**Walking ant robot kit**

**Who and why**
- For families and school clubs who already own our perforated steel construction kit. They build the robot, drive it, take it apart and repair it themselves.
- It is a six-legged walking ant under radio control, for builders of 10 years and up.

**What it must do**
- Walk forwards and backwards, and turn on the spot.
- Cross 1 m of smooth table within 90 s.
- Show lights at the front and rear.
- Look like an ant, with its electronics in view but shielded from a hand that picks it up.

**Limits**
- At most 380 mm long, 200 mm wide and 160 mm high, at any point of the step.
- At most 1.2 kg with cells.
- 6 V nominal, from household cells changed without dismantling anything.
- Dry indoor use on tables and hard floors.

**Must fit**
- Our kit: 10 mm hole grid, 4 mm holes, 10 mm wide strips and M3.5 slotted screws.
- Common 2.4 GHz hobby radio control.

**Building and repair**
- Screwdrivers and small spanners only.
- The gait can be tried and adjusted before the robot is closed up.
- Anything that wears or breaks can be bought singly and changed at home.

**Safety and abuse**
- Toy rules apply: no part that a child can touch holds more than 100 mg/kg of lead, and no edge is sharp.
- Reversed cells or a wrongly fitted plug must do no damage.
- A leg held fast at full drive must not break or bend anything.

**Volume and price**
- 2,000 kits a year.
- A middle-priced product. Cost matters, and pieces shared with our other kits are welcome.

**Design reasoning**

**What a step asks for**

I expect about 0.9 kg, but it could reach 1.03 kg, so I use the heavier figure for loads. With three feet down, a middle foot carries about half the weight, 1.03 × 9.81 / 2 = 5 N, and two corner feet share the rest. Walking is light work. The hard case is a child holding a leg while the motor stalls.

**Three servos, not twelve**

Two servos per leg would give a clean gait. At 41 g each, the nine extra servos add 370 g and pass the 1.2 kg limit, and twelve starting at 1 A each are beyond AA cells. One motor with cranks would walk but not steer.

Three servos are enough. One swings both left corner legs, one both right corner legs, and the third presses down one middle leg or the other. That lifts the two corner feet on the same side, which swing forward while the other side pushes. Pushing forwards on one side and backwards on the other turns the ant on the spot. The price is that the middle feet do not swing, so the body pivots about the planted one and waddles.

**Body and corner legs**

Four 15-hole angle rails, two end plates and four cross strips make the box. The cross strips reach past the rails, and their end holes are the hip bearings: 3.8 mm rods in 4 mm holes, 140 mm apart along the body and 60 mm across. Bushes would add parts for a slow ±25° motion. In standing, the lower strip rests on a hub on each leg's rod. A nylon washer on the upper strip carries the leg when it is lifted.

Each foot stands 46 mm out from its hip, so it travels 2 × 46 × sin 25° = 39 mm. At a friction of 0.5 the two feet of a side need 5 × 0.5 × 46 = 115 N mm at the hips. The 18 mm horn drives a 20 mm arm, so the servo gives about 104 N mm of its rated 350.

**Getting the links past the servos**

The swing servos stand in line along the body's middle, and the link pins run only 10 mm from that line. A straight bar between front and rear hips would hit the servos' output bosses. The left tie bar therefore bows out 10 mm. The right one bows 17 mm, because it must also pass the post of the third servo. Each is one piece, so no screw has to hold the angle of a knee, and a six-hole strip doubles its middle.

At stall near the end of travel the horn's lever is about 15 mm, giving 540 / 15 = 36 N. On the 17 mm bow that is 51 MPa of bending at a knee's hole. Buckling is closer: I estimate 47 N for the doubled bar.

**Pressing a middle foot down**

A 12 mm crank turning ±50° drives both middle legs through 60 mm links. Each leg hangs on unequal guide links, 30 mm above and 40 mm below, all made from kit strips. The foot moves about 20 mm vertically and ends nearly 8 mm below the corner feet. It falls at most 14 mm per radian of crank, so 5 N needs 70 N mm. Scrubbing inward adds about 40. On spent cells at 3.4 V the rating drops to roughly 350 × 3.4 / 6 = 200 N mm, which is still enough torque. But the servo is specified from 4.8 V, so its running at 3.4 V is to be tested; if it fails, another servo is needed.

The servo hangs by one ear from a 1.52 mm S235 post, clamped by a tapped plate. Its other ear's holes lie 35 mm from the middle, outside the rails at 26.5 mm, so a second post would have nothing to stand on. This is the weakest choice in the design.

**An open head that closes last**

Two angles carry the control board, and two 1.52 mm brackets hold them to the body. A red steel arch and 0.5 mm clear PET panels form a shell that goes on last. Nine screws hold it in tapped holes, because nuts inside would be out of reach. So far the head is open underneath, where its lamps and leads hang.

**Power that forgives mistakes**

Four AA cells sit in a holder under the body, open downwards, with a 3 A resettable fuse ahead of the lead. Two MOSFETs block a reversed supply. Servos and lamps run at cell voltage on ordinary three-pin headers, and each servo signal has a 2.2 kΩ resistor in case a plug is turned. The receiver runs on a separate 5.1 V supply, so that starting servos do not drop the radio link. Its leads end in keyed 2 mm plugs, and a 7.8 mm wide servo plug cannot enter their 6.9 mm shrouds.

Seven leads pass under the front plate. A cable tie there takes their pull and keeps them off the hip discs.

**Making 2,000 a year**

General kit pieces (strips, angles, end plates, small brackets) are stamped in progressive dies from 0.76 mm DC01. Most shapes special to the ant are laser-cut, and bent where needed, which saves a die. The head angles are turret-punched. Where no spanner reaches a nut, the sheet has an extruded and tapped hole. Panels are cut on steel-rule dies, and all but the flat lamp covers are bent warm.

Collars and hubs are cold-formed from C10C, rods are cut from C10C wire, and the horn bushes are turned from S235. None of these is a leaded grade. Servos, horns, receiver, connectors and fasteners are bought.

**Building and mending**

The order is body, head chassis, tail, legs with their linkages, then the rocking servo. Leads and cells follow, the gait is tried, and the shell goes on. Pivots on kit screws have nylon-insert nuts, which stay put without being tight. A hub and its disc are staked together and replaced as one.

**Check against the brief**

- **Size:** met. 322 × 176 × 140 mm standing, about 327 long with the tail lead's loop and about 145 high when rocked, and under 180 wide throughout the step, against 380 × 200 × 160.
- **Mass:** 0.9 to 1.03 kg by estimate, under 1.2; to be weighed.
- **Walking and turning:** to be tested. Balance needs the centre of mass within about 24 mm of the hips' midpoint, so the cells sit 20 mm behind it to offset part of the head's weight.
- **1 m in 90 s:** to be tested. A cycle gains roughly 2 × 19 mm and takes about 1 s unloaded.
- **Lights, kit grid, radio:** met: two lamps at each end; 10 mm strips, 4 mm holes on a 10 mm grid, M3.5 slotted screws; a 2.4 GHz receiver.
- **Look and dry use:** met in form, with head, jaws, six legs and tail; the steel is plated, painted or blackened.
- **6 V and cell change:** met; 4 × 1.5 = 6 V, and the cells come out from below with nothing unscrewed.
- **Electronics in view and shielded:** met for the control board from above and the sides, and for the lamp boards on the tail. Those would be bare to a hand, so each lies between two clear covers, 3 mm above it and 2 mm below, gaps too narrow for a finger. Missed from below: a clear floor under the head, open for the switch, the lamps' trimmers and the battery lead, must cover the boards there. It has to pass under the lamps' screws, over 14 mm below the control board, so we must first work out a switch that a finger can reach through it.
- **Hand tools only:** met but for the cable tie. Screws and nuts take screwdrivers and 4 and 6 mm spanners, but the tie must be cut to free a lead, so a releasable one has to replace it. The crank horn's hole must be 3.6 mm for its screw, which would take a drill at home, so we open it at packing, in kits and spares alike.
- **Trying the gait first:** met; leads and cells are in before the shell goes on.
- **Repair at home:** met with stocked spares; changing a swing servo means removing the rocking servo and the linkage above it, opening part of the body, and taking off the shell to reach its plug.
- **Lead and edges:** no leaded steel is used and steel edges are tumbled or brushed; square corners on the clear panels could scratch, so their dies round them to 2 mm, and they are to be tested. Certificates are needed, also for the brass eyelets, and a laboratory test decides.
- **Wrong plugs and reversed cells:** guarded, to be tested. One cell reversed alone would be charged by the others and could leak or burst, so two ribs stand 0.7 mm proud of each plus contact. A cell's button, 5.1 mm wide and 1.2 mm tall, reaches the contact through the 6.4 mm between them; a flat end stops at the ribs.
- **Held leg:** missed. At its longest lever the crank gives 540 / 12 = 45 N, which I estimate puts 40 MPa in an ABS ear good for 45. With a lifted leg held at the end of the stroke the lever shrinks to 3.5 mm, the force could reach 154 N, and the ear would break first. The crank horn needs a sprung detent that lets go at about 130 N mm, above the 110 of walking, and returns to its one seat by itself, which leaves 130 / 3.5 = 37 N. Its room beneath the rocking links is to be checked; ear and gait are then to be tested.
- **Cost:** not costed; pieces, dies and packing must be priced at 2,000 a year before release.

**An ear that breaks, a head open below, a tie to cut**

The model that follows still has the rigid crank horn and a cable tie that must be cut, and its head has no floor. All three hold up the release.

design.py (build123d, millimetres) builds the pieces and their assembly, and ends with product, the parts list, where each made piece names the folder of its shop programs. Its other words: bodies: what moves as one, the first standing still; joins: how the copies of a body hold; joints: a tree, each at 0 in the pose drawn; loops: pins that close a linkage; cables: drawn only; order: each copy with the way it comes from, and how far; show: about six seconds of the product at work; set: formed after fitting; yearly: how many are made in a year; spec: the ratings, loads, sizes and flows of such a product; drives: what moves each axis; balances: it walks, flies, swims or balances. Part 1 of 2:

FILE: design.py
"""Six-legged walking ant from a perforated steel kit: three servos, radio control.

x runs across the body (+x is the ant's left), y from head to tail, z up.
"""
from collections import defaultdict
from contextlib import contextmanager
from math import atan2, cos, degrees, radians, sin, sqrt, tan

from build123d import *


# ---- the kit ----
PITCH = 10
WIDTH = 10
SHEET = 0.76  # 22 gauge
THICK = 1.52  # 16 gauge: hip arms, servo post, ear plate and neck, which would yield in 22 gauge
FILM, FILM_CORNER_R = 0.5, 2
BEND_R, THICK_BEND_R = 0.8, 1.5
HOLE = 4
CORNER_R = 1.5
PLAY = 0.1  # between parts that turn on each other
END = WIDTH / 2  # from a strip's last hole to its end
ANGLE_FLANGE, ANGLE_HOLE = 11, 6.5  # the flange with round holes, from the outer corner
ANGLE_WEB, ANGLE_SLOT, SLOT_LENGTH = 11.5, 6.25, 5  # the flange with slots
ROD_D, ROD_CHAMFER = 3.8, 0.4
COLLAR_D, COLLAR_L, COLLAR_BORE, CHAMFER = 7.8, 7.5, 4, 0.3
THREAD, THREAD_PITCH = 3.5, 0.6  # M3.5
HEAD_D, HEAD_H = 6, 2.4  # ISO 1207
NUT_AF, NUT_H = 6, 2  # ISO 4035
SHIM_D, SHIM_BORE, SHIM_H = 8, 3.7, 0.5  # ISO 7089
LOCK_NUT_H, LOCK_NUT_HEX = 4.5, 3  # DIN 985, on the pivots: no stock spanner is thin enough to jam two kit nuts
BOSS_RISE = 1
NYLON_D, NYLON_BORE, NYLON_H, SLEEVE_H = 10, 4.2, 2, 8
STANDOFF_D, STANDOFF_BORE, STANDOFF_H = 7, 3.6, 10  # slim, so that its rim stays 3 mm from the board's capacitors
SET_SCREW_L = 5

# ---- body; heights are from its middle ----
RAIL_HOLES = 15
RAIL_X, RAIL_Z = 20, 16  # line of the round holes; outer face
SIDE_X = RAIL_X + ANGLE_HOLE
PLATE_Y = 76.6  # outer face of the end plates
LUG_Z = RAIL_Z + 2 * SHEET  # outer face of the cross strips
HIP_X, HIP_Y = 30, 70
BEARER_Y, BEARER_BOLT_Y = 60, 10
BEARER_Z = RAIL_Z - SHEET

# ---- corner leg; x is outward from the hip rod ----
HIP_ROD_L = 75
ARM_R = 20  # to the link pin inside and to the leg's top outside
STRUT_R = 40
LEG_HOLES, LEG_BRACED = 10, 7  # the lower bracket is seven pitches down
TOP_HALF, FOOT_HALF = 10.75, 5.25  # half the gap between the strips at these two holes
STUB_Z = LUG_Z + PLAY + NYLON_H
ARM_Z = STUB_Z + SHEET + NUT_H
HIP_BRACKET_H = 10.5
LEG_TOP_Z = STUB_Z - SHEET + HIP_BRACKET_H
LEG_DROP = sqrt((LEG_BRACED * PITCH) ** 2 - (STRUT_R - ARM_R) ** 2 - (TOP_HALF - FOOT_HALF) ** 2)
SPLAY = atan2(TOP_HALF - FOOT_HALF, LEG_DROP)
DISC_D, DISC_HOLES = 28, 8
HUB_L, ARM_HUB_L, HUB_SCREW = 8.5, 7, 3.5  # the set screw's place is from the free end
SPIGOT_D, LIP_D, LIP_H = 6, 6.8, 0.4  # the spigot is knurled
DISC_Z = -LUG_Z - PLAY - HUB_L - SHEET
STRUT_Z = DISC_Z - SHIM_H - SHEET
FOOT_BRACKET_H = STRUT_Z - SHEET - (LEG_TOP_Z - LEG_DROP)
BODY_Z = LEG_DROP * (LEG_HOLES - 1) / LEG_BRACED - LEG_TOP_Z + END * cos(SPLAY) + SHEET * sin(SPLAY)
SWING = {1: 5, -1: -18}  # the hips of the left and the right side, from square to the body
SWING_RANGE = 25

# ---- swing linkage ----
TIE_Z = ARM_Z + THICK + NUT_H + PLAY
TIE_BOW = {1: 10, -1: 17}  # the tie bars bow out round the servos, the right one round the post too
SPACER_L = 7.5
DRIVE_Z = TIE_Z + SHEET + SPACER_L + 2 * PLAY
DRIVE_HOLES = {1: 10, -1: 6}
HORN_R, HORN_T = 18, 3
BUSH_L, BUSH_FLANGE_D, BUSH_FLANGE_H, BUSH_BORE = 1, 6, 0.5, 2.1
PIN_THREAD, PIN_THREAD_PITCH = 2, 0.4  # M2

# ---- standard servo, 40 x 20; z is from the underside of its ears ----
SERVO_L, SERVO_W, SERVO_BELOW, SERVO_ABOVE = 39.8, 19.8, 26.5, 9.5
SERVO_AXIS = 10  # from the middle of the case
EAR_L, EAR_T, EAR_HOLES, EAR_HOLE_D = 55, 2.5, (49.5, 10), 4.6
EYELET_D, EYELET_BORE, EYELET_FLANGE_D, EYELET_T = 4.5, 3.6, 8, 0.4  # as long as the ear is thick
BOSS_H, SPLINE_D, SPLINE_TOP, SPLINE_TEETH = 11.5, 5.9, 15.5, 24
HORN_SEAT, HORN_THREAD_L = 16.5, 8  # the floor under a horn screw's sunk head; the tapped hole in the spline
CASE_SCREWS, CASE_HEAD = (35.6, 15.4), 1.4
LEAD_X, LEAD_Z = SERVO_L / 2 - SERVO_AXIS + 4, 3.5 - SERVO_BELOW  # the grommet's mouth
SWING_SERVO_Y = 20
EAR_ROW = SWING_SERVO_Y + SERVO_AXIS - EAR_HOLES[0] / 2  # from a bearer's middle line
SWING_HORN_TOP = DRIVE_Z - PLAY - BEARER_Z
ROCK_SERVO_Y, ROCK_SERVO_Z = -4, 52
CRANK_R, CRANK_TOP = 12, 17.5
CRANK_ANGLE, ROCK_RANGE = -15, 50
POST_X, EAR_PLATE_L = -15, 30
POST_Y = ROCK_SERVO_Y + EAR_T + THICK  # its rear face
POST_H, POST_SLOT = 62.5, 3  # over the rails
POST_FOOT = (-BEARER_BOLT_Y, -BEARER_BOLT_Y - 2 * PITCH)
POST_SOFFIT, POST_BEAM, POST_GUSSET = 4.5, 8.4, 25  # its beam passes over the servos' ears and under the tie bars

# ---- middle leg ----
GUIDE_H, GUIDE_TOP, GUIDE_SCREW = 6.6, 12, 20
GUIDE_Z = (9.2, -10.3)
GUIDE_HOLES = (4, 5)  # upper and lower link
GUIDE_ROD_L, KNEE_ROD_L = 30, 42
KNEE_SPAN, ROCKER_HOLES = 60, 7
LINK_Y = ANGLE_HOLE + PLAY
ROCKER_Y = ROCK_SERVO_Y + CRANK_TOP + NUT_H + SHIM_H + PLAY

# ---- head ----
HEAD_HOLES, HEAD_Y = 7, -131
SHELL_SCREWS = {-3: 2, 1: 1, 2: 1, 3: 1}  # pitches behind the middle of a head angle: skins under that screw
HEAD_ROW_Z, CHEEK_Z, HOOD_BOTTOM = 6.5, -13, -18
SHELF_Z = HEAD_ROW_Z - ANGLE_SLOT
NECK_Y = HEAD_Y + 3 * PITCH
ARCH_HOLES, ARCH_SLOT = 15, 4.5
ARCH_RAMP, ARCH_FALL = 25, 6  # degrees up from the body and down to the brow
ARCH_KNEE_Y, ARCH_PEAK_Y, NOSE_Y = -79.5, -112, -185.5
ARCH_PEAK_R, ARCH_BROW_R = 20, 20
HOOD_R, HOOD_SEAM_Y, HOOD_FRONT_Y, HOOD_REAR_Y = 15, -116, -166, -94
BROW_W, NOSE_R, SKIN_SLOT = 24, 17, 1.5
JAW_LEAN, JAW_SWEEP, JAW_FOLD = 22, 12, 4.5  # degrees back from upright; its wings, degrees back from their folds
BOARD_T = 1.6
BOARD_W, BOARD_L, BOARD_CORNER_R, BOARD_Y = 49, 64, 3, -140
BOARD_Z = SHELF_Z - NYLON_H - BOARD_T
BOARD_SCREWS = [(side * RAIL_X, HEAD_Y + k * PITCH - BOARD_Y) for side in (1, -1) for k in (-3, 1)]
LAMP_SCREWS = [(-4, -15), (-10, 27)]
PIN_PITCH, HEADER_STEP = 2.54, 3.81  # servo plugs
SOCKETS = {name: (x, -3 + k * HEADER_STEP) for x, names in (
    (3.5, ("lamp 1", "lamp 2", "rock", "left", "right")),
    (-8.5, ("lamp 3", "lamp 4"))) for k, name in enumerate(names)}
RADIO_SOCKETS = {"speed": (-9, 6), "steer": (-9, 12)}  # of another series, so that no lead fits both the radio rail and the servo rail
PH_PITCH, PH_PIN, PH_PIN_L, PH_OFFSET = 2, 0.5, 4, 0.55  # JST PH, three poles; the pins stand off the housing's middle
PH_SOCKET, PH_WALL, PH_FLOOR, PH_KEY = (7.9, 4.5, 6), 0.5, 1.15, 3  # B3B-PH-K
PH_PLUG_L, PH_FLANGE, PH_PLAY = 6.85, 1, 0.2  # PHR-3
HEADER_LEG, HEADER_TAIL, PIN_HOLE = 1.5, 3, 1  # of an angled header: behind its body, and under it
PLUG_L, PIN, GRIP = 14, 0.64, 0.02  # the contacts are that much tighter than the pins
TERMINAL, TERMINAL_AT, TERMINAL_PITCH = (10.4, 7.6, 10), (7.5, -27.5), 5
LAMP_W, LAMP_L, LAMP_CORNER_R = 20, 18, 1
LAMP_HAND = {"Tail lamp": 1, "Head lamp": -1}
LAMP_HOLE_X, LAMP_HEADER_X, LAMP_HEADER_Y = -5, 4.5, 7.5  # the header's solder joints lie beside the washer and the bracket
LAMP_PINS_Y = LAMP_HEADER_Y - PIN_PITCH / 2 - HEADER_LEG
TRIMMER, TRIMMER_AT = (6.7, 4.5, 6.7), (-5.3, -1)  # 1/4 inch square, type 3266W
COUPLING, COUPLING_DEPTH, COUPLING_AT = (8, 5.5, 8), 6, (17, -144.5, -17.5)  # the battery lead's socket, and where its mouth hangs

# ---- tail ----
TAIL_W, TAIL_H, TAIL_END, TAIL_Y = 50, 30, 105, 90
BRIDGE_H, BELLY_TILT = 7, 25
TAIL_SKIN_W, TAIL_SKIN_END = 40, 120
LAMP_RISE, LAMP_TILT = 11, 45

# ---- under the body ----
CELL_D, CELL_L, CELL_BAY = 14.3, 50.3, 14.6  # IEC LR6
HOLDER, HOLDER_Y, HOLDER_FLOOR = (57, 66, 15), 20, 1.5
RIB_W, RIB_GAP, RIB_RISE = 2, 6.4, 0.7  # beside each plus contact: a cell's button passes between them, a flat end does not
CELL_ROWS = (-24.3, -8.5, 8.5, 24.3)
OUTLET_X, OUTLET_Z, FUSE = -21, 8, (20, 1, 7)  # where the leads leave the holder's front wall
RECEIVER, RECEIVER_AT = (22, 33, 16), (14, -30.5)
RECEIVER_PORTS, PORT_DEPTH = (-6, -2, 2, 6), 8
BAND_W, BAND_T = 2.5, 1  # cable tie
WIRE_D, CORE_PITCH = 1.4, 1.45  # 22 AWG; the receiver's leads are 24 AWG

X, Y, Z = Vector(1, 0, 0), Vector(0, 1, 0), Vector(0, 0, 1)
FLIP = Rot(180, 0, 0)


def frame(origin, x_dir=X, z_dir=Z):
    return Location(Plane(origin, x_dir, z_dir))


def polar(length, angle):
    return Vector(length * cos(radians(angle)), length * sin(radians(angle)))


def meet(p, a, q, b, hand):
    """Where links of length a from p and b from q meet, left (1) or right (-1) of the line from p to q."""
    span, way = (q - p).length, (q - p).normalized()
    along = (a * a - b * b + span * span) / (2 * span)
    return p + way * along + Vector(-way.Y, way.X) * hand * sqrt(a * a - along * along)


class Fold:
    """The middle line of a bent sheet, through corners (x, z), with the radius of that line at each bend."""

    def __init__(self, corners, radii=None, thickness=SHEET):
        self.thickness, self.spans = thickness, []
        points = [Vector(*c) for c in corners]
        radii = radii or [BEND_R + thickness / 2] * (len(points) - 2)
        headings = [degrees(atan2((b - a).Y, (b - a).X)) for a, b in zip(points, points[1:])]
        here = points[0]
        for corner, radius, before, after in zip(points[1:], radii, headings, headings[1:]):
            turn = (after - before + 180) % 360 - 180
            setback = radius * tan(radians(abs(turn) / 2))
            start = corner - polar(setback, before)
            self.spans += [(here, before, (start - here).length, 0), (start, before, radius * radians(abs(turn)), turn)]
            here = corner + polar(setback, after)
        self.spans.append((here, headings[-1], (points[-1] - here).length, 0))
        self.marks = [sum(span[2] for span in self.spans[:k]) for k in range(len(self.spans) + 1)]
        self.length = self.marks[-1]

    def at(self, s, y=0, lift=0):
        """The place s along the line: x runs along it, z is square to the sheet."""
        k = max([0] + [k for k, mark in enumerate(self.marks[:-1]) if mark <= s])
        start, heading, length, turn = self.spans[k]
        run = s - self.marks[k]
        swept = turn * run / length
        chord = 2 * run * sin(radians(swept) / 2) / radians(swept) if swept else run
        point, way = start + polar(chord, heading + swept / 2), polar(1, heading + swept)
        return frame((point.X, y, point.Y), (way.X, 0, way.Y), (-way.Y, 0, way.X)) * Pos(0, 0, lift)

    def section(self, start=0, end=None, lift=0, thickness=None):
        end, half = end or self.length, (thickness or self.thickness) / 2
        stops = [start, *(m for m in self.marks if start + 1e-6 < m < end - 1e-6), end]
        edges = [Edge.make_line(*(self.at(s, 0, lift + h).position for h in (half, -half))) for s in (start, end)]
        for h in (half, -half):
            for a, b in zip(stops, stops[1:]):
                p, m, q = (self.at(s, 0, lift + h).position for s in (a, (a + b) / 2, b))
                edges.append(Edge.make_line(p, q) if ((p + q) / 2 - m).length < 1e-6 else Edge.make_three_point_arc(p, m, q))
        return Face(Wire(edges))


def punch(places, slot=0, turn=0, sheet=SHEET):
    """Kit holes, or slots with that much travel, through the sheet whose middle lies at each place."""
    with BuildSketch(*places) as holes:
        SlotCenterToCenter(slot, HOLE, rotation=turn) if slot else Circle(HOLE / 2)
    extrude(holes.sketch, 0.75 * sheet, both=True, mode=Mode.SUBTRACT)


def tap(places):
    """Extruded holes with the kit's thread; each rises along the z of a place in the sheet's middle."""
    with BuildSketch(*places) as bosses:
        Circle((THREAD + SHEET) / 2)
    extrude(bosses.sketch, HALF + BOSS_RISE)
    with BuildSketch(*places) as bores:
        Circle(THREAD / 2)
    extrude(bores.sketch, HALF + BOSS_RISE, both=True, mode=Mode.SUBTRACT)


def round_end(place, way):
    """Rounds a strip's end about the hole at this place; way is 1 if the end lies along the place's x."""
    with BuildSketch(place) as corners:
        with Locations((way * END, 0)):
            Rectangle(WIDTH, WIDTH + 2)
        Circle(END, mode=Mode.SUBTRACT)
    extrude(corners.sketch, THICK, both=True, mode=Mode.SUBTRACT)


def round_ends(line):
    round_end(line.at(END), -1)
    round_end(line.at(line.length - END), 1)


# ---- bent pieces: their middle lines ----
HALF = SHEET / 2


def splayed_u(half_gap, height, lean, beyond):
    """A U whose legs lean outward; their outer faces pass half_gap from the middle at the holes."""
    up = Vector(sin(lean), cos(lean))
    hole = Vector(half_gap, height) - Vector(cos(lean), -sin(lean)) * HALF
    tip, corner = hole + up * beyond, hole - up * ((hole.Y - HALF) / up.Y)
    return Fold([(-tip.X, tip.Y), (-corner.X, HALF), (corner.X, HALF), (tip.X, tip.Y)])


PLATE_LIP = PLATE_Y - HIP_Y
END_PLATE = splayed_u(RAIL_Z + SHEET, PLATE_LIP, 0, END)
HIP_BRACKET = splayed_u(TOP_HALF, HIP_BRACKET_H, SPLAY, END)
FOOT_BRACKET = splayed_u(FOOT_HALF, FOOT_BRACKET_H, -SPLAY, PITCH + END)
BRIDGE = splayed_u(TAIL_W / 2 - SHEET, BRIDGE_H, 0, END)
TAIL = splayed_u(TAIL_W / 2, TAIL_END - PLATE_Y, 0, 0)
ANGLE = Fold([(ANGLE_FLANGE, HALF), (HALF, HALF), (HALF, ANGLE_WEB)])
GUIDE = Fold([(way * x, z) for way in (-1, 1) for x, z in (
    (GUIDE_SCREW + END, HALF), (ANGLE_HOLE - HALF, HALF), (ANGLE_HOLE - HALF, GUIDE_TOP - HALF))[::-way]])
NECK_Z = SHELF_Z - SHEET - THICK


def thick_l(foot, height):
    """An L of the heavy gauge: the upright's outer face is x = 0, and the foot runs to x = foot."""
    return Fold([(foot, THICK / 2), (-THICK / 2, THICK / 2), (-THICK / 2, height)], [THICK_BEND_R + THICK / 2], THICK)


POST = thick_l(POST_FOOT[1] - END - POST_Y, POST_H)
NECK = thick_l(NECK_Y - END + PLATE_Y, PITCH + END - NECK_Z)
LAMP_ARM = Fold([(-END, HALF), (END + 1, HALF), (END + 1 + LAMP_RISE, HALF + LAMP_RISE),
                 tuple(Vector(END + 1 + LAMP_RISE, HALF + LAMP_RISE) + polar(13, -LAMP_TILT))[:2]])
JAW_TIP = Vector(JAW_FOLD, HALF) + polar(18, JAW_SWEEP)
JAW = Fold([(-JAW_TIP.X, JAW_TIP.Y), (-JAW_FOLD, HALF), (JAW_FOLD, HALF), (JAW_TIP.X, JAW_TIP.Y)])
HANGER = Fold([(-END, HALF), (1.5 * PITCH, HALF), tuple(Vector(1.5 * PITCH, HALF) + polar(2 * PITCH, JAW_LEAN))[:2]])

# The head's and the tail's lines are (y, z) of the body.
SIDE_VIEW = frame((0, 0, 0), Y, Z)
PEAK_Z = LUG_Z + HALF + (ARCH_KNEE_Y - ARCH_PEAK_Y) * tan(radians(ARCH_RAMP))
BROW_Z = PEAK_Z - (ARCH_PEAK_Y - NOSE_Y) * tan(radians(ARCH_FALL))
ARCH = Fold([(END - HIP_Y, LUG_Z + HALF), (ARCH_KNEE_Y, LUG_Z + HALF), (ARCH_PEAK_Y, PEAK_Z), (NOSE_Y, BROW_Z), (NOSE_Y, -RAIL_Z)],
            [BEND_R + HALF, ARCH_PEAK_R, ARCH_BROW_R])
ARCH_S = [END + ARCH_SLOT + k * PITCH for k in range(ARCH_HOLES)]  # from the body to the nose
BROW_FIRST, RAMP_SCREW, CROWN_SCREWS = 5, 2, (5, 7, 8, 9)


def on_arch(s, x=0, depth=0):
    """A place on the arch's middle line, or so deep inside it; z points into the head."""
    return SIDE_VIEW * ARCH.at(s, -x, depth)


# The hoods lie under the arch's two straights: from their outer edge, to the bend at its peak.
FRONT_HOOD_SPAN, REAR_HOOD_SPAN = (ARCH.marks[5], ARCH.marks[4]), (ARCH_S[RAMP_SCREW] - END, ARCH.marks[3])
FRONT_HOOD_SEAT = on_arch(FRONT_HOOD_SPAN[0], 0, HALF + FILM) * Rot(0, 0, 90)
REAR_HOOD_SEAT = on_arch(REAR_HOOD_SPAN[0], 0, HALF) * Rot(0, 0, 90)
NOSE_HOLES_Z = [on_arch(s).position.Z for s in ARCH_S[-2:]]
NOSE_X = SIDE_X + 1.5 * FILM
NOSE = Fold([(-NOSE_X, HEAD_Y - 2.5 * PITCH - NOSE_Y), (-NOSE_X, HALF + 1.5 * FILM),
             (NOSE_X, HALF + 1.5 * FILM), (NOSE_X, HEAD_Y - 2.5 * PITCH - NOSE_Y)], [NOSE_R] * 2, FILM)
HOOD_X = SIDE_X + FILM / 2
HOOD = Fold([(-HOOD_X, 60), (-HOOD_X, FILM / 2), (HOOD_X, FILM / 2), (HOOD_X, 60)], [HOOD_R] * 2, FILM)
BELLY = frame((0, TAIL_Y, -PITCH), X, (0, sin(radians(BELLY_TILT)), cos(radians(BELLY_TILT)))) * Pos(0, 0, -BRIDGE_H)
BELLY_EDGE = (BELLY * Pos(0, -END, -FILM / 2)).position
SKIN_Z = PITCH + BRIDGE_H - SHEET - FILM / 2
TAIL_SKIN = Fold([(TAIL_Y - END, SKIN_Z), (TAIL_SKIN_END, SKIN_Z),
                  (TAIL_SKIN_END, BELLY_EDGE.Z - (TAIL_SKIN_END - BELLY_EDGE.Y) * tan(radians(BELLY_TILT))),
                  (BELLY_EDGE.Y, BELLY_EDGE.Z)], [18, 14], FILM)


# ---- flat pieces ----
def strip(holes):
    """A strip along x from its first hole."""
    span = (holes - 1) * PITCH
    with BuildPart() as part:
        with BuildSketch():
            with Locations((span / 2, 0)):
                SlotCenterToCenter(span, WIDTH)
            with GridLocations(PITCH, 0, holes, 1, align=(Align.MIN, Align.CENTER)):
                Circle(HOLE / 2, mode=Mode.SUBTRACT)
        extrude(amount=SHEET)
    return part.part


def make_strip_6():
    return strip(6)


def make_strip_7():
    return strip(7)


def make_strip_10():
    return strip(LEG_HOLES)


def tie_line(side):
    """The front pin, the two knees and the rear pin of a tie bar."""
    knee = Vector(side * TIE_BOW[side], sqrt((5 * PITCH) ** 2 - TIE_BOW[side] ** 2))
    return Vector(), knee, knee + Y * 5 * PITCH, Y * 2 * HIP_Y


def tie_bar(side):
    """One piece from pin to pin, so that no screw has to hold the angle of a knee."""
    front, first, second, rear = line = tie_line(side)
    with BuildPart() as part:
        with BuildSketch():
            for start, end in zip(line, line[1:]):
                with Locations(frame((start + end) / 2, end - start)):
                    SlotCenterToCenter((end - start).length, WIDTH)
            for start, toward, holes in ((front, first, 5), (first, second, 6), (rear, second, 4)):
                with Locations(*[start + (toward - start).normalized() * k * PITCH for k in range(holes)]):
                    Circle(HOLE / 2, mode=Mode.SUBTRACT)
        extrude(amount=SHEET)
    return part.part


def make_left_tie_bar():
    return tie_bar(1)


def make_right_tie_bar():
    return tie_bar(-1)


def make_bright_strip_3():
    return strip(3)


def make_bright_strip_4():
    return strip(4)


def make_bright_strip_5():
    return strip(5)


def make_hip_arm():
    """Its hub is staked in the middle hole."""
    with BuildPart() as part:
        with BuildSketch():
            SlotCenterToCenter(2 * ARM_R, WIDTH)
            with GridLocations(PITCH, 0, 5, 1):
                Circle(HOLE / 2, mode=Mode.SUBTRACT)
            Circle(SPIGOT_D / 2, mode=Mode.SUBTRACT)
        extrude(amount=THICK)
    return part.part


def make_lip_plate():
    with BuildPart() as part:
        with BuildSketch():
            SlotOverall(2 * PITCH, WIDTH - 0.4)
            SlotCenterToCenter(PITCH, HOLE, mode=Mode.SUBTRACT)
        extrude(amount=SHEET)
    return part.part


def make_ear_plate():
    """Presses the whole face of the rocking servo's ear on the post."""
    with BuildPart() as part:
        with BuildSketch():
            SlotOverall(EAR_PLATE_L, WIDTH)
            with GridLocations(EAR_HOLES[1], 0, 2, 1):
                Circle(THREAD / 2, mode=Mode.SUBTRACT)
        extrude(amount=THICK)
    return part.part


def make_disc():
    with BuildPart() as part:
        with BuildSketch():
            Circle(DISC_D / 2)
            Circle(SPIGOT_D / 2, mode=Mode.SUBTRACT)
            with PolarLocations(PITCH, DISC_HOLES):
                Circle(HOLE / 2, mode=Mode.SUBTRACT)
        extrude(amount=SHEET)
    return part.part


def bearer(ways, bolts):
    """Lies under the upper rails and carries a servo's ear on each of these sides"""
    with BuildPart() as part:
        with BuildSketch() as outline:
            SlotOverall(2 * (SIDE_X - 2), WIDTH)
            with Locations(*[(0, way * END) for way in ways]):
                Rectangle(2 * PITCH, WIDTH)
            fillet(outline.vertices().filter_by_position(Axis.X, -PITCH, PITCH), 2)
            if any(bolts):
                with GridLocations(2 * RAIL_X, 0, 2, 1):
                    SlotCenterToCenter(max(bolts) - min(bolts), 2 * (SIDE_X - 2 - RAIL_X), rotation=90)
            with Locations(*[(side * RAIL_X, y) for y in bolts for side in (1, -1)]):
                Circle(HOLE / 2, mode=Mode.SUBTRACT)
            with Locations(*[(side * EAR_HOLES[1] / 2, way * EAR_ROW) for way in ways for side in (1, -1)]):
                Circle(HOLE / 2, mode=Mode.SUBTRACT)
        extrude(amount=SHEET)
    return part.part


def make_middle_bearer():
    return bearer((1, -1), (BEARER_BOLT_Y, -BEARER_BOLT_Y))


def make_end_bearer():
    return bearer((1,), (0,))


# ---- bent pieces ----
def angle(holes, flange_taps=(), web_taps=()):
    """An angle girder along y: round holes in the flange on z = 0, slots in the web on x = 0; the rows at these y are tapped instead."""
    length = holes * PITCH
    rows = [(k - (holes - 1) / 2) * PITCH for k in range(holes)]
    flange, web = ANGLE_FLANGE - ANGLE_HOLE, ANGLE.length - ANGLE_WEB + ANGLE_SLOT
    with BuildPart() as part:
        extrude(ANGLE.section(), length / 2, both=True)
        fillet(part.edges().filter_by(Axis.Z).group_by(Axis.X)[-1] + part.edges().filter_by(Axis.X).group_by(Axis.Z)[-1], CORNER_R)
        punch([ANGLE.at(flange, y) for y in rows if y not in flange_taps])
        punch([ANGLE.at(web, y) for y in rows if y not in web_taps], SLOT_LENGTH - HOLE)
        if flange_taps or web_taps:
            tap([ANGLE.at(s, y) * FLIP for s, taps in ((flange, flange_taps), (web, web_taps)) for y in taps])
    return part.part


def make_rail():
    return angle(RAIL_HOLES, flange_taps=(HIP_Y, -HIP_Y))


def make_leg_angle():
    return angle(LEG_HOLES)


def make_left_head_angle():
    return angle(HEAD_HOLES, web_taps=[-k * PITCH for k in SHELL_SCREWS])


def make_right_head_angle():
    return mirror(make_left_head_angle(), Plane.XZ)


def make_end_plate():
    """The middle hole of its upper lip is tapped, for the arch."""
    line, columns = END_PLATE, [k * PITCH for k in range(-2, 3)]
    arch = (line.length - END, 0)
    with BuildPart() as part:
        extrude(line.section(), SIDE_X, both=True)
        fillet(part.edges().filter_by(Axis.X).group_by(Axis.Z)[-1], CORNER_R)
        rows = [END, line.length - END, *(line.length / 2 + k * PITCH for k in (-1, 0, 1))]
        punch([line.at(s, y) for s in rows for y in columns if (s, y) != arch])
        tap([line.at(*arch)])
    return part.part


def bracket(line, holes, taps=()):
    """A bent strip with round ends, and plain and tapped holes at these lengths along it."""
    with BuildPart() as part:
        extrude(line.section(), WIDTH / 2, both=True)
        round_ends(line)
        punch([line.at(s) for s in holes], sheet=line.thickness)
        if taps:
            tap([line.at(s) for s in taps])
    return part.part


def mirrored(line, *lengths):
    return [*lengths, *(line.length - s for s in lengths)]


def make_hip_bracket():
    return bracket(HIP_BRACKET, [HIP_BRACKET.length / 2, *mirrored(HIP_BRACKET, END)])


def make_foot_bracket():
    return bracket(FOOT_BRACKET, [FOOT_BRACKET.length / 2, *mirrored(FOOT_BRACKET, END)], taps=mirrored(FOOT_BRACKET, END + PITCH))


def make_guide_bracket():
    pivot = GUIDE.marks[2] + GUIDE_H - SHEET - BEND_R
    return bracket(GUIDE, mirrored(GUIDE, END, pivot))


def make_tail_bridge():
    return bracket(BRIDGE, [BRIDGE.length / 2 + k * PITCH for k in (-1, 0, 1)], taps=mirrored(BRIDGE, END))


def make_neck_bracket():
    return bracket(NECK, mirrored(NECK, END))


def make_lamp_bracket():
    return bracket(LAMP_ARM, mirrored(LAMP_ARM, END))


def make_jaw_hanger():
    return bracket(HANGER, mirrored(HANGER, END, END + PITCH))


def make_jaw():
    """Two wings, swept back; its y runs down the hanger from the upper screw."""
    top, bottom, middle = -4.5, 15, JAW.length / 2
    wing = [(0, top), (1, top), (5.5, 4), (15.5, 7), (12, bottom), (0, bottom)]  # from the hanger's edge outward
    with BuildPart() as part:
        extrude(Pos(0, top) * JAW.section(middle - END, middle + END), bottom - top, dir=Y)
        for side in (1, -1):
            with BuildSketch(JAW.at(middle + side * END)) as outline:
                Polygon(*[(side * x, y) for x, y in wing[::side]], align=None)
                fillet([corner for corner in outline.vertices() if abs(corner.X) > PLAY], 1)
            extrude(amount=HALF, both=True)
        punch([JAW.at(middle, y) for y in (0, PITCH)])
        punch([JAW.at(middle + side * s, y) for side in (1, -1) for s, y in ((9, 8.5), (15, 11))])
    return part.part


def make_servo_post():
    """An upright on a beam with a foot on each upper rail."""
    inner, outer, near, far = RAIL_X - END, RAIL_X + END, -POST_X - END, -POST_X + END
    at_height = lambda z: POST.at(POST.length - POST_H + z, -POST_X)
    with BuildPart() as part:
        extrude(POST.section(), outer, both=True)
        with BuildSketch(Plane.YZ) as outline:
            Polygon((outer, -1), (outer, POST_BEAM), (far, POST_BEAM), (far, POST_H), (near, POST_H), (near, POST_GUSSET), (-near, POST_BEAM),
                    (-outer, POST_BEAM), (-outer, -1), (-inner, -1), (-inner, POST_SOFFIT), (inner, POST_SOFFIT), (inner, -1), align=None)
            fillet(outline.vertices().filter_by_position(Axis.Y, POST_SOFFIT, POST_GUSSET), 1)
        extrude(amount=POST.length, both=True, mode=Mode.INTERSECT)
        fillet(part.edges().filter_by(Axis.Z).group_by(Axis.X)[0], 2 * CORNER_R)
        round_end(at_height(POST_H - END), 1)
        punch([POST.at(END + k * PITCH, side * RAIL_X) for k in range(3) for side in (1, -1)], sheet=THICK)
        punch([at_height(ROCK_SERVO_Z - RAIL_Z + k * EAR_HOLES[1] / 2) for k in (1, -1)], sheet=THICK)
        punch([at_height(POST_H - END - POST_SLOT / 2)], POST_SLOT, sheet=THICK)
    return part.part


def make_tail_plate():
    line, first = TAIL, TAIL_END - TAIL_Y
    with BuildPart() as part:
        extrude(line.section(), TAIL_H / 2, both=True)
        tips = part.edges().filter_by(Axis.X).group_by(Axis.Z)[-1].group_by(Axis.Y)
        fillet(tips[-1], 12)
        fillet(part.edges().filter_by(Axis.X).group_by(Axis.Z)[-1].group_by(Axis.Y)[0], END)
        with BuildSketch():  # only a band is left between the wings
            with GridLocations(0, TAIL_H + WIDTH, 1, 2):
                RectangleRounded(TAIL_W - WIDTH, TAIL_H - 2, 3)
        extrude(amount=SHEET, mode=Mode.SUBTRACT)
        punch([line.at(line.length / 2 + k * PITCH) for k in (-1, 0, 1)])
        punch([line.at(s, k * PITCH) for s in mirrored(line, first) for k in (-1, 0, 1)])
        punch([line.at(s, k * PITCH) for s in mirrored(line, first - PITCH) for k in (-1, 0)])
    return part.part


def make_head_arch():
    with BuildPart() as part:
        extrude(ARCH.section(end=ARCH_S[-1] + END), WIDTH / 2, both=True)
        round_end(ARCH.at(END), -1)
        round_end(ARCH.at(ARCH_S[-1]), 1)
        punch([ARCH.at(END + ARCH_SLOT / 2)], ARCH_SLOT)
        punch([ARCH.at(s) for s in ARCH_S[1:]])
    return part.part


# ---- clear skins ----
def round_corners(place, way, width):
    """Rounds the two corners of a skin's edge at this place; way is 1 if the skin ends along the place's x."""
    with BuildSketch(place) as corners:
        with Locations((0, width / 2), (0, -width / 2)):
            Rectangle(2 * FILM_CORNER_R, 2 * FILM_CORNER_R)
        with Locations(*[(-way * FILM_CORNER_R, side * (width / 2 - FILM_CORNER_R)) for side in (1, -1)]):
            Circle(FILM_CORNER_R, mode=Mode.SUBTRACT)
    extrude(corners.sketch, THICK, both=True, mode=Mode.SUBTRACT)

def make_brow_skin():
    lift, rows = HALF + FILM / 2, ARCH_S[BROW_FIRST:]
    with BuildPart() as part:
        extrude(ARCH.section(rows[0] - END, rows[-1] + END, lift, FILM), BROW_W / 2, both=True)
        round_corners(ARCH.at(rows[0] - END, 0, lift), -1, BROW_W)
        round_corners(ARCH.at(rows[-1] + END, 0, lift), 1, BROW_W)
        punch([ARCH.at(s, k * (BROW_W / 2 - END), lift) for s in rows for k in (-1, 0, 1)])
    return part.part


def make_nose_skin():
    """Wraps round the nose: its z runs to the rear, its y down."""
    line, (upper, lower) = NOSE, NOSE_HOLES_Z
    front, tip = line.at(line.length / 2).position.Z - FILM, line.at(0).position.Z
    top, ear, cheek, bottom = -upper - END, -HEAD_ROW_Z - END, -CHEEK_Z - END - 0.5, -lower + END
    with BuildPart() as part:
        extrude(line.section(), 2 * PITCH, both=True)
        with BuildSketch(Plane.YZ) as outline:
            Polygon((top, front), (bottom, front), (bottom, tip - WIDTH - 1), (cheek, tip - WIDTH + 1), (cheek, tip), (ear, tip),
                    (ear, tip - WIDTH + 1), (top, tip - WIDTH - 1), align=None)
            fillet(outline.vertices().filter_by_position(Axis.Y, front + 1, tip + 1), FILM_CORNER_R)
        extrude(amount=2 * NOSE_X, both=True, mode=Mode.INTERSECT)
        punch([line.at(s, -z) for s in mirrored(line, END) for z in (HEAD_ROW_Z, HEAD_ROW_Z - 8)])
        punch([line.at(line.length / 2, -z) for z in NOSE_HOLES_Z])
        punch([line.at(line.length / 2 + k * PITCH, -z) for k in (-3, -2, -1, 1, 2, 3) for z in NOSE_HOLES_Z], SKIN_SLOT)
    return part.part


def hood(seat, span, edge_y, crown_holes, side_rows):
    """A hoop under a straight of the arch, with its sides down to the cheek strips."""
    outer, inner = span
    way = 1 if inner > outer else -1
    reach = abs(inner - outer)
    at = lambda u, down: tuple((seat * Pos(0, -way * u, down)).position)[1:]
    seam_y = HOOD_SEAM_Y + way * PLAY
    outline = [at(0, -1), at(reach, -1), at(reach, HOOD_R + 1), (seam_y, HEAD_ROW_Z + 2), (seam_y, HOOD_BOTTOM),
               (edge_y, HOOD_BOTTOM), (edge_y, HEAD_ROW_Z - 2), at(0, HOOD_R + 1)]
    with BuildPart() as part:
        extrude(seat * HOOD.section(), 6 * PITCH, both=True)
        with BuildSketch(Plane.YZ) as cut:
            Polygon(*outline, align=None)
            fillet(cut.vertices().filter_by_position(Axis.Y, HOOD_BOTTOM - 1, HOOD_BOTTOM + 1), FILM_CORNER_R)
        extrude(amount=2 * HOOD_X, both=True, mode=Mode.INTERSECT)
        punch([seat * Pos(0, outer - ARCH_S[k], FILM / 2) for k in crown_holes])
        punch([seat * HOOD.at(HOOD.length / 2 + k * PITCH, -way * u) for k in (-3, -2, -1, 1, 2, 3) for u in (END + 0.5, reach - END - 0.5)],
              SKIN_SLOT)
        punch([frame((side * HOOD_X, HEAD_Y + k * PITCH, z), Y, X) for side in (1, -1) for k in side_rows for z in (HEAD_ROW_Z, (HEAD_ROW_Z + CHEEK_Z) / 2, CHEEK_Z)])
    return part.part


def make_front_hood():
    return hood(FRONT_HOOD_SEAT, FRONT_HOOD_SPAN, HOOD_FRONT_Y, range(5, 10), range(-3, 2))


def make_rear_hood():
    return hood(REAR_HOOD_SEAT, REAR_HOOD_SPAN, HOOD_REAR_Y, [RAMP_SCREW], range(2, 4))


def make_lamp_cover():
    """A tail lamp lies between two of them."""
    with BuildPart() as part:
        with BuildSketch():
            RectangleRounded(LAMP_W, LAMP_L, FILM_CORNER_R)
            with Locations((LAMP_HOLE_X, 0)):
                Circle(HOLE / 2, mode=Mode.SUBTRACT)
        extrude(amount=FILM)
    return part.part


def make_tail_skin():
    line = TAIL_SKIN
    with BuildPart() as part:
        extrude(line.section(), TAIL_SKIN_W / 2, both=True)
        round_corners(line.at(0), -1, TAIL_SKIN_W)
        round_corners(line.at(line.length), 1, TAIL_SKIN_W)
        punch([line.at(s, k * PITCH) for s in mirrored(line, END) for k in (-1, 0, 1)])
        punch([line.at(s, side * (TAIL_SKIN_W / 2 - END)) for s in mirrored(line, *(END + k * PITCH for k in (1, 2, 3))) for side in (1, -1)])
    return part.part


# ---- round pieces ----
def rod(length):
    with BuildPart() as part:
        Cylinder(ROD_D / 2, length, align=(Align.CENTER, Align.CENTER, Align.MIN))
        chamfer(part.edges().filter_by(GeomType.CIRCLE), ROD_CHAMFER)
    return part.part


def make_hip_rod():
    return rod(HIP_ROD_L)


def make_guide_rod():
    return rod(GUIDE_ROD_L)


def make_knee_rod():
    return rod(KNEE_ROD_L)


def sleeve(length, screw_z=None):
    with BuildPart() as part:
        with BuildSketch():
            Circle(COLLAR_D / 2)
            Circle(COLLAR_BORE / 2, mode=Mode.SUBTRACT)
        extrude(amount=length)
        chamfer(part.edges().filter_by(GeomType.CIRCLE), CHAMFER)
        if screw_z:
            with BuildSketch(Plane.YZ):
                with Locations((0, screw_z)):
                    Circle(THREAD / 2)
            extrude(amount=COLLAR_D, mode=Mode.SUBTRACT)
    return part.part


def make_collar():
    return sleeve(COLLAR_L, COLLAR_L / 2)


def make_spacer():
    return sleeve(SPACER_L)


def hub(length, tail):
    """A hub stands on its sheet at z = 0; tail is the outline of the spigot, from the shoulder to the bore."""
    bore, outer = COLLAR_BORE / 2, COLLAR_D / 2
    with BuildPart() as part:
        with BuildSketch(Plane.XZ):
            Polygon(*tail[::-1], (outer, 0), (outer, length - CHAMFER), (outer - CHAMFER, length),
                    (bore + CHAMFER, length), (bore, length - CHAMFER), align=None)
        revolve(axis=Axis.Z)
        with BuildSketch(Plane.YZ):
            with Locations((0, length - HUB_SCREW)):
                Circle(THREAD / 2)
        extrude(amount=COLLAR_D, mode=Mode.SUBTRACT)
    return part.part


def staked(sheet):
    return [(SPIGOT_D / 2, 0), (SPIGOT_D / 2, -sheet), (LIP_D / 2, -sheet), (LIP_D / 2, -sheet - LIP_H), (COLLAR_BORE / 2, -sheet - LIP_H)]


def make_hub():
    return hub(HUB_L, staked(SHEET))


def make_arm_hub():
    return hub(ARM_HUB_L, staked(THICK))


def make_horn_bush():
    """The drive link turns on it"""
    with BuildPart() as part:
        with BuildSketch():
            Circle(ROD_D / 2)
        extrude(amount=BUSH_L)
        with BuildSketch(Plane.XY.offset(BUSH_L)):
            Circle(BUSH_FLANGE_D / 2)
        extrude(amount=BUSH_FLANGE_H)
        Cylinder(BUSH_BORE / 2, 4 * BUSH_L, mode=Mode.SUBTRACT)
    return part.part


# ---- circuit boards ----
def make_control_board():
    with BuildPart() as part:
        with BuildSketch():
            RectangleRounded(BOARD_W, BOARD_L, BOARD_CORNER_R)
            with Locations(*BOARD_SCREWS, *LAMP_SCREWS):
                Circle(HOLE / 2, mode=Mode.SUBTRACT)
        extrude(amount=BOARD_T)
    return part.part


def lamp_board(hand):
    with BuildPart() as part:
        with BuildSketch():
            RectangleRounded(LAMP_W, LAMP_L, LAMP_CORNER_R)
            with Locations((hand * LAMP_HOLE_X, 0)):
                Circle(HOLE / 2, mode=Mode.SUBTRACT)
            with Locations((hand * LAMP_HEADER_X, LAMP_PINS_Y)):
                with GridLocations(PIN_PITCH, 0, 3, 1):
                    Circle(PIN_HOLE / 2, mode=Mode.SUBTRACT)
        extrude(amount=BOARD_T)
    return part.part


def make_tail_lamp():
    return lamp_board(LAMP_HAND["Tail lamp"])


def make_head_lamp():
    """A lamp that shines ahead, dimmed by the blue trimmer under it."""
    return lamp_board(LAMP_HAND["Head lamp"])


# ---- bought pieces ----
def make_screw(length):
    with BuildPart() as part:
        with BuildSketch(Plane.XZ):
            Polygon((0, -length), (THREAD / 2 - 0.4, -length), (THREAD / 2, 0.4 - length), (THREAD / 2, 0), (HEAD_D / 2, 0),
                    (HEAD_D / 2 - 0.1, HEAD_H - 0.3), (HEAD_D / 2 - 0.4, HEAD_H), (0, HEAD_H), align=None)
        revolve(axis=Axis.Z)
        with Locations((0, 0, HEAD_H)):
            Box(HEAD_D + 1, 1, 2, mode=Mode.SUBTRACT)
    return part.part


def make_nut():
    with BuildPart() as part:
        with BuildSketch():
            RegularPolygon(NUT_AF / 2, 6, major_radius=False)
            Circle(THREAD / 2, mode=Mode.SUBTRACT)
        extrude(amount=NUT_H)
    return part.part


def make_lock_nut():
    with BuildPart() as part:
        with BuildSketch():
            RegularPolygon(NUT_AF / 2, 6, major_radius=False)
        extrude(amount=LOCK_NUT_HEX)
        Cylinder(NUT_AF / 2 - 0.1, LOCK_NUT_H, align=(Align.CENTER, Align.CENTER, Align.MIN))
        fillet(part.edges().sort_by(Axis.Z)[-1], 0.7)
        Cylinder(THREAD / 2, 3 * LOCK_NUT_H, mode=Mode.SUBTRACT)
    return part.part


def make_eyelet():
    """Its barrel locates a servo's ear and takes the screw's force down to the bearer"""
    with BuildPart() as part:
        Cylinder(EYELET_FLANGE_D / 2, EYELET_T, align=(Align.CENTER, Align.CENTER, Align.MIN))
        Cylinder(EYELET_D / 2, EAR_T, align=(Align.CENTER, Align.CENTER, Align.MAX))
        Cylinder(EYELET_BORE / 2, 3 * EAR_T, mode=Mode.SUBTRACT)
    return part.part


def make_small_nut():
    """ISO 4032 M2"""
    with BuildPart() as part:
        with BuildSketch():
            RegularPolygon(2, 6, major_radius=False)
            Circle(PIN_THREAD / 2, mode=Mode.SUBTRACT)
        extrude(amount=1.6)
    return part.part


def make_cable_tie():
    """Closed through two kit holes, round two sheets and two layers of leads; z = 0 is the inside of its upper run."""
    width, height = 2 * PITCH - BAND_T, 2 * SHEET + 2 * CORE_PITCH
    with BuildPart() as part:
        with BuildSketch(Plane.XZ):
            with Locations((0, -height / 2)):
                RectangleRounded(width + 2 * BAND_T, height + 2 * BAND_T, 0.5 + BAND_T)
                RectangleRounded(width, height, 0.5, mode=Mode.SUBTRACT)
        extrude(amount=BAND_W / 2, both=True)
        with Locations((0, 0, -height - BAND_T / 2)):
            Box(4.5, 4.5, 3.5, align=(Align.CENTER, Align.CENTER, Align.MAX))
    return part.part


def ring(outer, bore, height):
    with BuildPart() as part:
        with BuildSketch():
            Circle(outer / 2)
            Circle(bore / 2, mode=Mode.SUBTRACT)
        extrude(amount=height)
    return part.part


def pan_screw(d, length, head_d, head_h):
    with BuildPart() as part:
        Cylinder(d / 2, length, align=(Align.CENTER, Align.CENTER, Align.MAX))
        chamfer(part.edges().sort_by(Axis.Z)[0], d / 8)
        Cylinder(head_d / 2, head_h, align=(Align.CENTER, Align.CENTER, Align.MIN))
        fillet(part.edges().sort_by(Axis.Z)[-1], head_h / 2)
        with Locations((0, 0, head_h)):
            Box(head_d / 2, d / 5, head_h, mode=Mode.SUBTRACT)
            Box(d / 5, head_d / 2, head_h, mode=Mode.SUBTRACT)
    return part.part


def spline(play=0):
    with BuildSketch() as teeth:
        Polygon(*[polar(SPLINE_D / 2 + play - 0.3 * (k % 2), 180 * k / SPLINE_TEETH) for k in range(2 * SPLINE_TEETH)], align=None)
    return teeth.sketch

def make_servo_case():
    """The output is on z; the case lies toward -x and the lead leaves toward +x."""
    middle = Pos(-SERVO_AXIS, 0)
    with BuildPart() as part:
        with BuildSketch(Plane.XY.offset(-SERVO_BELOW)):
            with Locations(middle):
                RectangleRounded(SERVO_L, SERVO_W, 1.5)
        extrude(amount=SERVO_BELOW + SERVO_ABOVE - 2)
        chamfer(part.edges().group_by(Axis.Z)[0], 0.5)
        for z in (3.5 - SERVO_BELOW, -4):  # seams of the bottom cover and the gear cover
            with BuildSketch(Plane.XY.offset(z)):
                with Locations(middle):
                    Rectangle(SERVO_L + 1, SERVO_W + 1)
                    RectangleRounded(SERVO_L - 0.5, SERVO_W - 0.5, 1.3, mode=Mode.SUBTRACT)
            extrude(amount=0.3, mode=Mode.SUBTRACT)
        with BuildSketch(Plane.XY.offset(SERVO_ABOVE - 2)):
            Circle(SERVO_W / 2 - 0.6)
            with Locations((-13, 0)):
                RectangleRounded(26, SERVO_W - 2.4, 2)
        extrude(amount=2)
        with Locations((0, 0, SERVO_ABOVE)):
            Cone(7.5, 6.5, BOSS_H - SERVO_ABOVE, align=(Align.CENTER, Align.CENTER, Align.MIN))
        with BuildSketch():
            with Locations(middle):
                RectangleRounded(EAR_L, SERVO_W - 1.2, 1.5)
                with GridLocations(*EAR_HOLES, 2, 2):
                    Circle(EAR_HOLE_D / 2, mode=Mode.SUBTRACT)
                with GridLocations(EAR_L, EAR_HOLES[1], 2, 2):
                    Rectangle(4, 2.4, mode=Mode.SUBTRACT)
        extrude(amount=EAR_T)
        with Locations((LEAD_X, 0, LEAD_Z)):
            Box(5, 6, 3.6, align=(Align.MAX, Align.CENTER, Align.CENTER))
        with Locations(middle * Pos(0, 0, -SERVO_BELOW)):
            with GridLocations(*CASE_SCREWS, 2, 2):
                Cylinder(2.4, 2 * CASE_HEAD, mode=Mode.SUBTRACT)
                Cylinder(0.9, 2 * 26.4, mode=Mode.SUBTRACT)
        with Locations((0, 0, BOSS_H)):
            Hole(SPLINE_D / 2 + 0.05, 8)
    return part.part


def make_servo_output():
    with BuildPart() as part:
        with Locations((0, 0, BOSS_H + 0.3)):
            Cylinder(SPLINE_D / 2, 8.2, align=(Align.CENTER, Align.CENTER, Align.MAX))
        extrude(Pos(0, 0, BOSS_H + 0.3) * spline(), SPLINE_TOP - BOSS_H - 0.3)
        with Locations((0, 0, SPLINE_TOP)):
            Hole(1.5, HORN_THREAD_L)
    return part.part


def horn(top, radius, hole):
    with BuildPart() as part:
        with BuildSketch(Plane.XY.offset(BOSS_H + 0.5)):
            Circle(5)
        extrude(amount=top - BOSS_H - 0.5)
        with BuildSketch(Plane.XY.offset(top)):
            Circle(5.5)
            with Locations((radius, 0)):
                Circle(4)
            Polygon((0, -5), (radius, -4), (radius, 4), (0, 5), align=None)
            with Locations((radius, 0)):
                Circle(hole / 2, mode=Mode.SUBTRACT)
        extrude(amount=-HORN_T)
        extrude(spline(0.01), SPLINE_TOP, mode=Mode.SUBTRACT)
        with Locations((0, 0, top)):
            Hole(1.6)
            Hole(3.1, top - HORN_SEAT)
    return part.part


def make_swing_horn():
    """The pin screw forms its own thread in the outer hole, which is drawn at that thread's size; the inner holes are left off"""
    return horn(SWING_HORN_TOP, HORN_R, PIN_THREAD)


def make_crank_horn():
    return horn(CRANK_TOP, CRANK_R, THREAD + 0.1)


def header(angled):
    """Three pins at 2.54 along x, pointing to +z; the upright header's tails are left off"""
    with BuildPart() as part:
        Box(3 * PIN_PITCH, PIN_PITCH, PIN_PITCH, align=(Align.CENTER, Align.CENTER, Align.MIN))
        with BuildSketch(Plane.XY.offset(PIN_PITCH)):
            with GridLocations(PIN_PITCH, 0, 3, 1):
                Rectangle(PIN, PIN)
        extrude(amount=6)
        if angled:
            with GridLocations(PIN_PITCH, 0, 3, 1):
                Box(PIN, PIN, HEADER_LEG, align=(Align.CENTER, Align.CENTER, Align.MAX))
                with Locations((0, -PIN / 2, -HEADER_LEG)):
                    Box(PIN, (PIN_PITCH + PIN) / 2 + HEADER_TAIL, PIN, align=(Align.CENTER, Align.MIN, Align.CENTER))
    return part.part


def make_header():
    return header(False)


def make_angled_header():
    return header(True)


def make_plug():
    """The servo plug of radio control: the supply is its middle contact, and the board's resistors guard against a turned one."""
    with BuildPart() as part:
        Box(3 * PIN_PITCH + 0.2, PIN_PITCH, PLUG_L, align=(Align.CENTER, Align.CENTER, Align.MIN))
        chamfer(part.edges().filter_by(Axis.Z).group_by(Axis.Y)[0], 0.6)
        with BuildSketch():
            with GridLocations(PIN_PITCH, 0, 3, 1):
                Rectangle(PIN - GRIP, PIN - GRIP)
        extrude(amount=6.5, mode=Mode.SUBTRACT)
    return part.part


def ph_nose(play=0):
    """The room in a JST PH socket, about its middle pin: the key on one side lets the plug in one way only."""
    width, depth, _ = PH_SOCKET
    with BuildSketch() as section:
        with Locations((0, -PH_OFFSET)):
            Rectangle(width - 2 * PH_WALL - play, depth - 2 * PH_WALL - play)
            Rectangle(PH_KEY - play, depth / 2, align=(Align.CENTER, Align.MIN))
    return section.sketch


def make_radio_socket():
    """Its shroud is too short inside for a servo plug; its tails are left off"""
    with BuildPart() as part:
        with Locations((0, -PH_OFFSET)):
            Box(*PH_SOCKET, align=(Align.CENTER, Align.CENTER, Align.MIN))
        extrude(Pos(0, 0, PH_FLOOR) * ph_nose(), PH_PLUG_L, mode=Mode.SUBTRACT)
        with BuildSketch(Plane.XY.offset(PH_FLOOR)):
            with GridLocations(PH_PITCH, 0, 3, 1):
                Rectangle(PH_PIN, PH_PIN)
        extrude(amount=PH_PIN_L)
    return part.part


def make_radio_plug():
    """The board's end of a receiver lead, crimped on 24 AWG; its nose is z = 0, and it is pulled by its flange."""
    with BuildPart() as part:
        extrude(ph_nose(PH_PLAY), PH_PLUG_L)
        chamfer(part.edges().group_by(Axis.Z)[0], CHAMFER)
        with Locations((0, -PH_OFFSET, PH_PLUG_L)):
            Box(*PH_SOCKET[:2], PH_FLANGE, align=(Align.CENTER, Align.CENTER, Align.MAX))
        with BuildSketch():
            with GridLocations(PH_PITCH, 0, 3, 1):
                Rectangle(PH_PIN - GRIP, PH_PIN - GRIP)
        extrude(amount=PH_PIN_L + 0.5, mode=Mode.SUBTRACT)
    return part.part


def make_terminal_block():
    """Its two mouths face -y."""
    width, depth, height = TERMINAL
    with BuildPart() as part:
        Box(width, depth, height, align=(Align.CENTER, Align.CENTER, Align.MIN))
        chamfer(part.edges().filter_by(Axis.X).group_by(Axis.Z)[-1], 1.5)
        with GridLocations(TERMINAL_PITCH, 0, 2, 1):
            with Locations((0, 0, height)):
                Hole(1.8, 2)
            with Locations((0, -depth / 2, 3.5)):
                Box(3, 2, 3.5, mode=Mode.SUBTRACT)
    return part.part


def make_trimmer():
    width, depth, height = TRIMMER
    with BuildPart() as part:
        Box(width, depth, height, align=(Align.CENTER, Align.CENTER, Align.MIN))
        with Locations((2.1, 1, height)):
            Cylinder(0.9, 1.5, align=(Align.CENTER, Align.CENTER, Align.MIN))
            with Locations((0, 0, 1.5)):
                Box(2, 0.5, 1, mode=Mode.SUBTRACT)
    return part.part


def keyed_nose(grip=0):
    """The section of the battery plug: two poles along x, and a rib that lets it in one way only."""
    with BuildSketch() as section:
        RectangleRounded(6 - grip, 3 - grip, 0.5)
        with Locations((1.5, 1.5)):
            Rectangle(1.2, 1.2)
    return section.sketch


def make_battery_socket():
    """Its mouth is z = 0."""
    with BuildPart() as part:
        Box(*COUPLING, align=(Align.CENTER, Align.CENTER, Align.MIN))
        fillet(part.edges().filter_by(Axis.Z), 1)
        extrude(keyed_nose(GRIP), COUPLING_DEPTH, mode=Mode.SUBTRACT)
    return part.part


def make_battery_plug():
    """Its shoulder is z = 0."""
    with BuildPart() as part:
        Box(*COUPLING, align=(Align.CENTER, Align.CENTER, Align.MAX))
        fillet(part.edges().filter_by(Axis.Z), 1)
        chamfer(part.edges().group_by(Axis.Z)[0], 0.6)
        extrude(keyed_nose(), COUPLING_DEPTH - 0.5)
    return part.part


def make_receiver():
    """Its top is z = 0; the four channels' sockets open toward -x."""
    with BuildPart() as part:
        Box(*RECEIVER, align=(Align.CENTER, Align.CENTER, Align.MAX))
        fillet(part.edges().filter_by(Axis.Z) + part.edges().group_by(Axis.Z)[0], 3)
        with Locations(*[(-RECEIVER[0] / 2, y, -RECEIVER[2] / 2 + 1) for y in RECEIVER_PORTS]):
            Box(2 * PORT_DEPTH, PIN_PITCH - GRIP, 3 * PIN_PITCH + 0.2, mode=Mode.SUBTRACT)
    return part.part


def make_cell_holder():
    """Its back is z = 0; each cell lies along x, from a sprung minus contact to a fixed plus contact between two ribs."""
    length, width, height = HOLDER
    axis = HOLDER_FLOOR + CELL_D / 2
    with BuildPart() as part:
        with BuildSketch():
            RectangleRounded(length, width, 1.5)
        extrude(amount=height)
        with Locations((0, 0, HOLDER_FLOOR)):
            Box(length - 3, width - 2.4, height, align=(Align.CENTER, Align.CENTER, Align.MIN), mode=Mode.SUBTRACT)
        with Locations((0, 0, height)):
            Box(length / 2, width, 8, mode=Mode.SUBTRACT)
        with BuildSketch(Plane.YZ):  # the cradle closes past the cells' middle
            Rectangle(width, axis + 2.6, align=(Align.CENTER, Align.MIN))
            with Locations(*[(y, axis) for y in CELL_ROWS]):
                Circle(CELL_BAY / 2, mode=Mode.SUBTRACT)
        extrude(amount=5, both=True)
        with Locations(*[(side * (length + CELL_L - 2) / 4, y, axis) for y in CELL_ROWS for side in (1, -1)]):
            Cylinder(3, (length - CELL_L - 2) / 2, rotation=(0, 90, 0))
        inner, outer = CELL_L / 2 - RIB_RISE, length / 2 - 1
        with Locations(*[((-1) ** k * (inner + outer) / 2, y + hand * (RIB_GAP + RIB_W) / 2, HOLDER_FLOOR)
                         for k, y in enumerate(CELL_ROWS) for hand in (1, -1)]):
            Box(outer - inner, RIB_W, height - HOLDER_FLOOR, align=(Align.CENTER, Align.CENTER, Align.MIN))
        with Locations((OUTLET_X + CORE_PITCH, width / 2, OUTLET_Z)):  # the strap fuse, between its plus contact and the red lead
            Box(*FUSE, align=(Align.MIN, Align.MIN, Align.CENTER))
        with GridLocations(2 * RAIL_X, 0, 2, 1):
            Cylinder(HOLE / 2, 3 * HOLDER_FLOOR, mode=Mode.SUBTRACT)
    return part.part


def make_cell():
    with BuildPart() as part:
        Cylinder(CELL_D / 2, CELL_L - 1.2, align=(Align.CENTER, Align.CENTER, Align.MIN))
        chamfer(part.edges().filter_by(GeomType.CIRCLE), 0.45)
        Cylinder(2.55, CELL_L, align=(Align.CENTER, Align.CENTER, Align.MIN))
    return part.part


# ---- putting it together ----
places, bodies, joins, order = defaultdict(list), defaultdict(list, frame=[]), [], []
joints, loops, drives, cables = [], [], [], []
benches = [order]
BODY = Pos(0, 0, BODY_Z)
CLEAR = 200  # a move that leaves the whole robot
SIDES, ENDS = {1: "left", -1: "right"}, {-1: "front", 1: "rear"}
LEVELS = {1: "upper", -1: "lower"}


def listed(vector):
    return [round(v, 4) + 0.0 for v in Vector(vector)]


def turned(place, vector):
    return (place * Pos(vector)).position - place.position


def step(names, moves):
    if not benches[-1]:
        return {"put": names}
    if len(moves) == 1:
        return {"put": names, "from": listed(moves[0].normalized()), "travel": round(moves[0].length, 1)}
    return {"put": names, "path": [listed(move) for move in moves]}


def add(piece, place, body="frame"):
    places[piece].append(BODY * place)
    bodies[body].append(f"{piece}-{len(places[piece])}")
    return bodies[body][-1]


def put(piece, place, body="frame", way=1):
    """Adds a copy as the next step. way: 1 or -1 if it comes along its own z, or its moves from its place outward."""
    name = add(piece, place, body)
    benches[-1].append(step([name], way if isinstance(way, list) else [turned(place, Z * way * CLEAR)]))
    return name


@contextmanager
def aside(name, *moves):
    """What is put inside is built on the bench first, and then brought in by these moves."""
    benches.append([])
    yield
    steps = benches.pop()
    benches[-1] += [{"group": name, "steps": steps}, step(["@" + name], moves)]


def screw(seat, length, body="frame", way=1):
    """seat: where the head bears, with z out of the head."""
    put(f"Screw {length}", seat * Rot(0, 0, 30 * (len(places[f"Screw {length}"]) % 6)), body, way)


def nut(seat, grip, body="frame", way=1):
    """A nut on the screw at this seat, grip under its head."""
    put("Nut", seat * Pos(0, 0, -grip) * FLIP, body, way)


def bolt(seat, grip, length=5, body="frame", beside=None):
    """A screw, then its nut; where the nut can't come straight, it comes from beside to the screw's tip."""
    screw(seat, length, body)
    nut(seat, grip, body, [turned(seat, -Z * (length - grip + NUT_H)), beside * CLEAR] if beside else 1)


def lock_nut(seat, grip, body, way=1):
    """Its nylon insert keeps it where it leaves a pivot free."""
    put("Lock nut", seat * Pos(0, 0, -grip) * FLIP, body, way)


def set_screw(place, body):
    """In the collar or hub whose tapped hole lies along this place's x."""
    screw(place * frame((ROD_D / 2 + SET_SCREW_L, 0, 0), Y, X), SET_SCREW_L, body)


def collar(place, body, way=1):
    put("Collar", place, body, way)
    set_screw(place * Pos(0, 0, COLLAR_L / 2), body)


def lay(start, toward, normal=Z):
    """The place of a strip whose first hole is at start."""
    return frame(start, Vector(toward) - Vector(start), normal)


def hinge(name, on, moves, at, axis, **more):
    joints.append({"name": name, "type": "hinge", "on": on, "moves": moves, "at": listed(at + Z * BODY_Z), "axis": listed(axis), **more})


def loop(first, second, at, axis):
    loops.append({"between": [first, second], "at": listed(at + Z * BODY_Z), "axis": listed(axis)})


def servo(name, place, horn_angle, travel, *moves):
    """A servo, and the joint that it drives; gives the place of its horn."""
    output = place * Rot(0, 0, horn_angle)
    parts = [add("Servo case", place), add("Servo output", output, name + " horn")]
    corners = GridLocations(*CASE_SCREWS, 2, 2).local_locations
    parts += [add("Servo screw", place * Pos(-SERVO_AXIS, 0, CASE_HEAD - SERVO_BELOW) * corner * FLIP) for corner in corners]
    benches[-1].append(step(parts, moves))
    hinge(name, "frame", name + " horn", place.position, turned(place, Z), range=[round(v, 1) for v in travel])
    drives.append({"joint": name, "by": parts[:2], "rated": 0.35, "peak": 0.54, "speed": 300})  # peak is its stall, speed its speed unloaded
    return output


def soldered(piece, place, board, way=1):
    joins.append([put(piece, place, way=way), board, "solder"])
    return joins[-1][0]
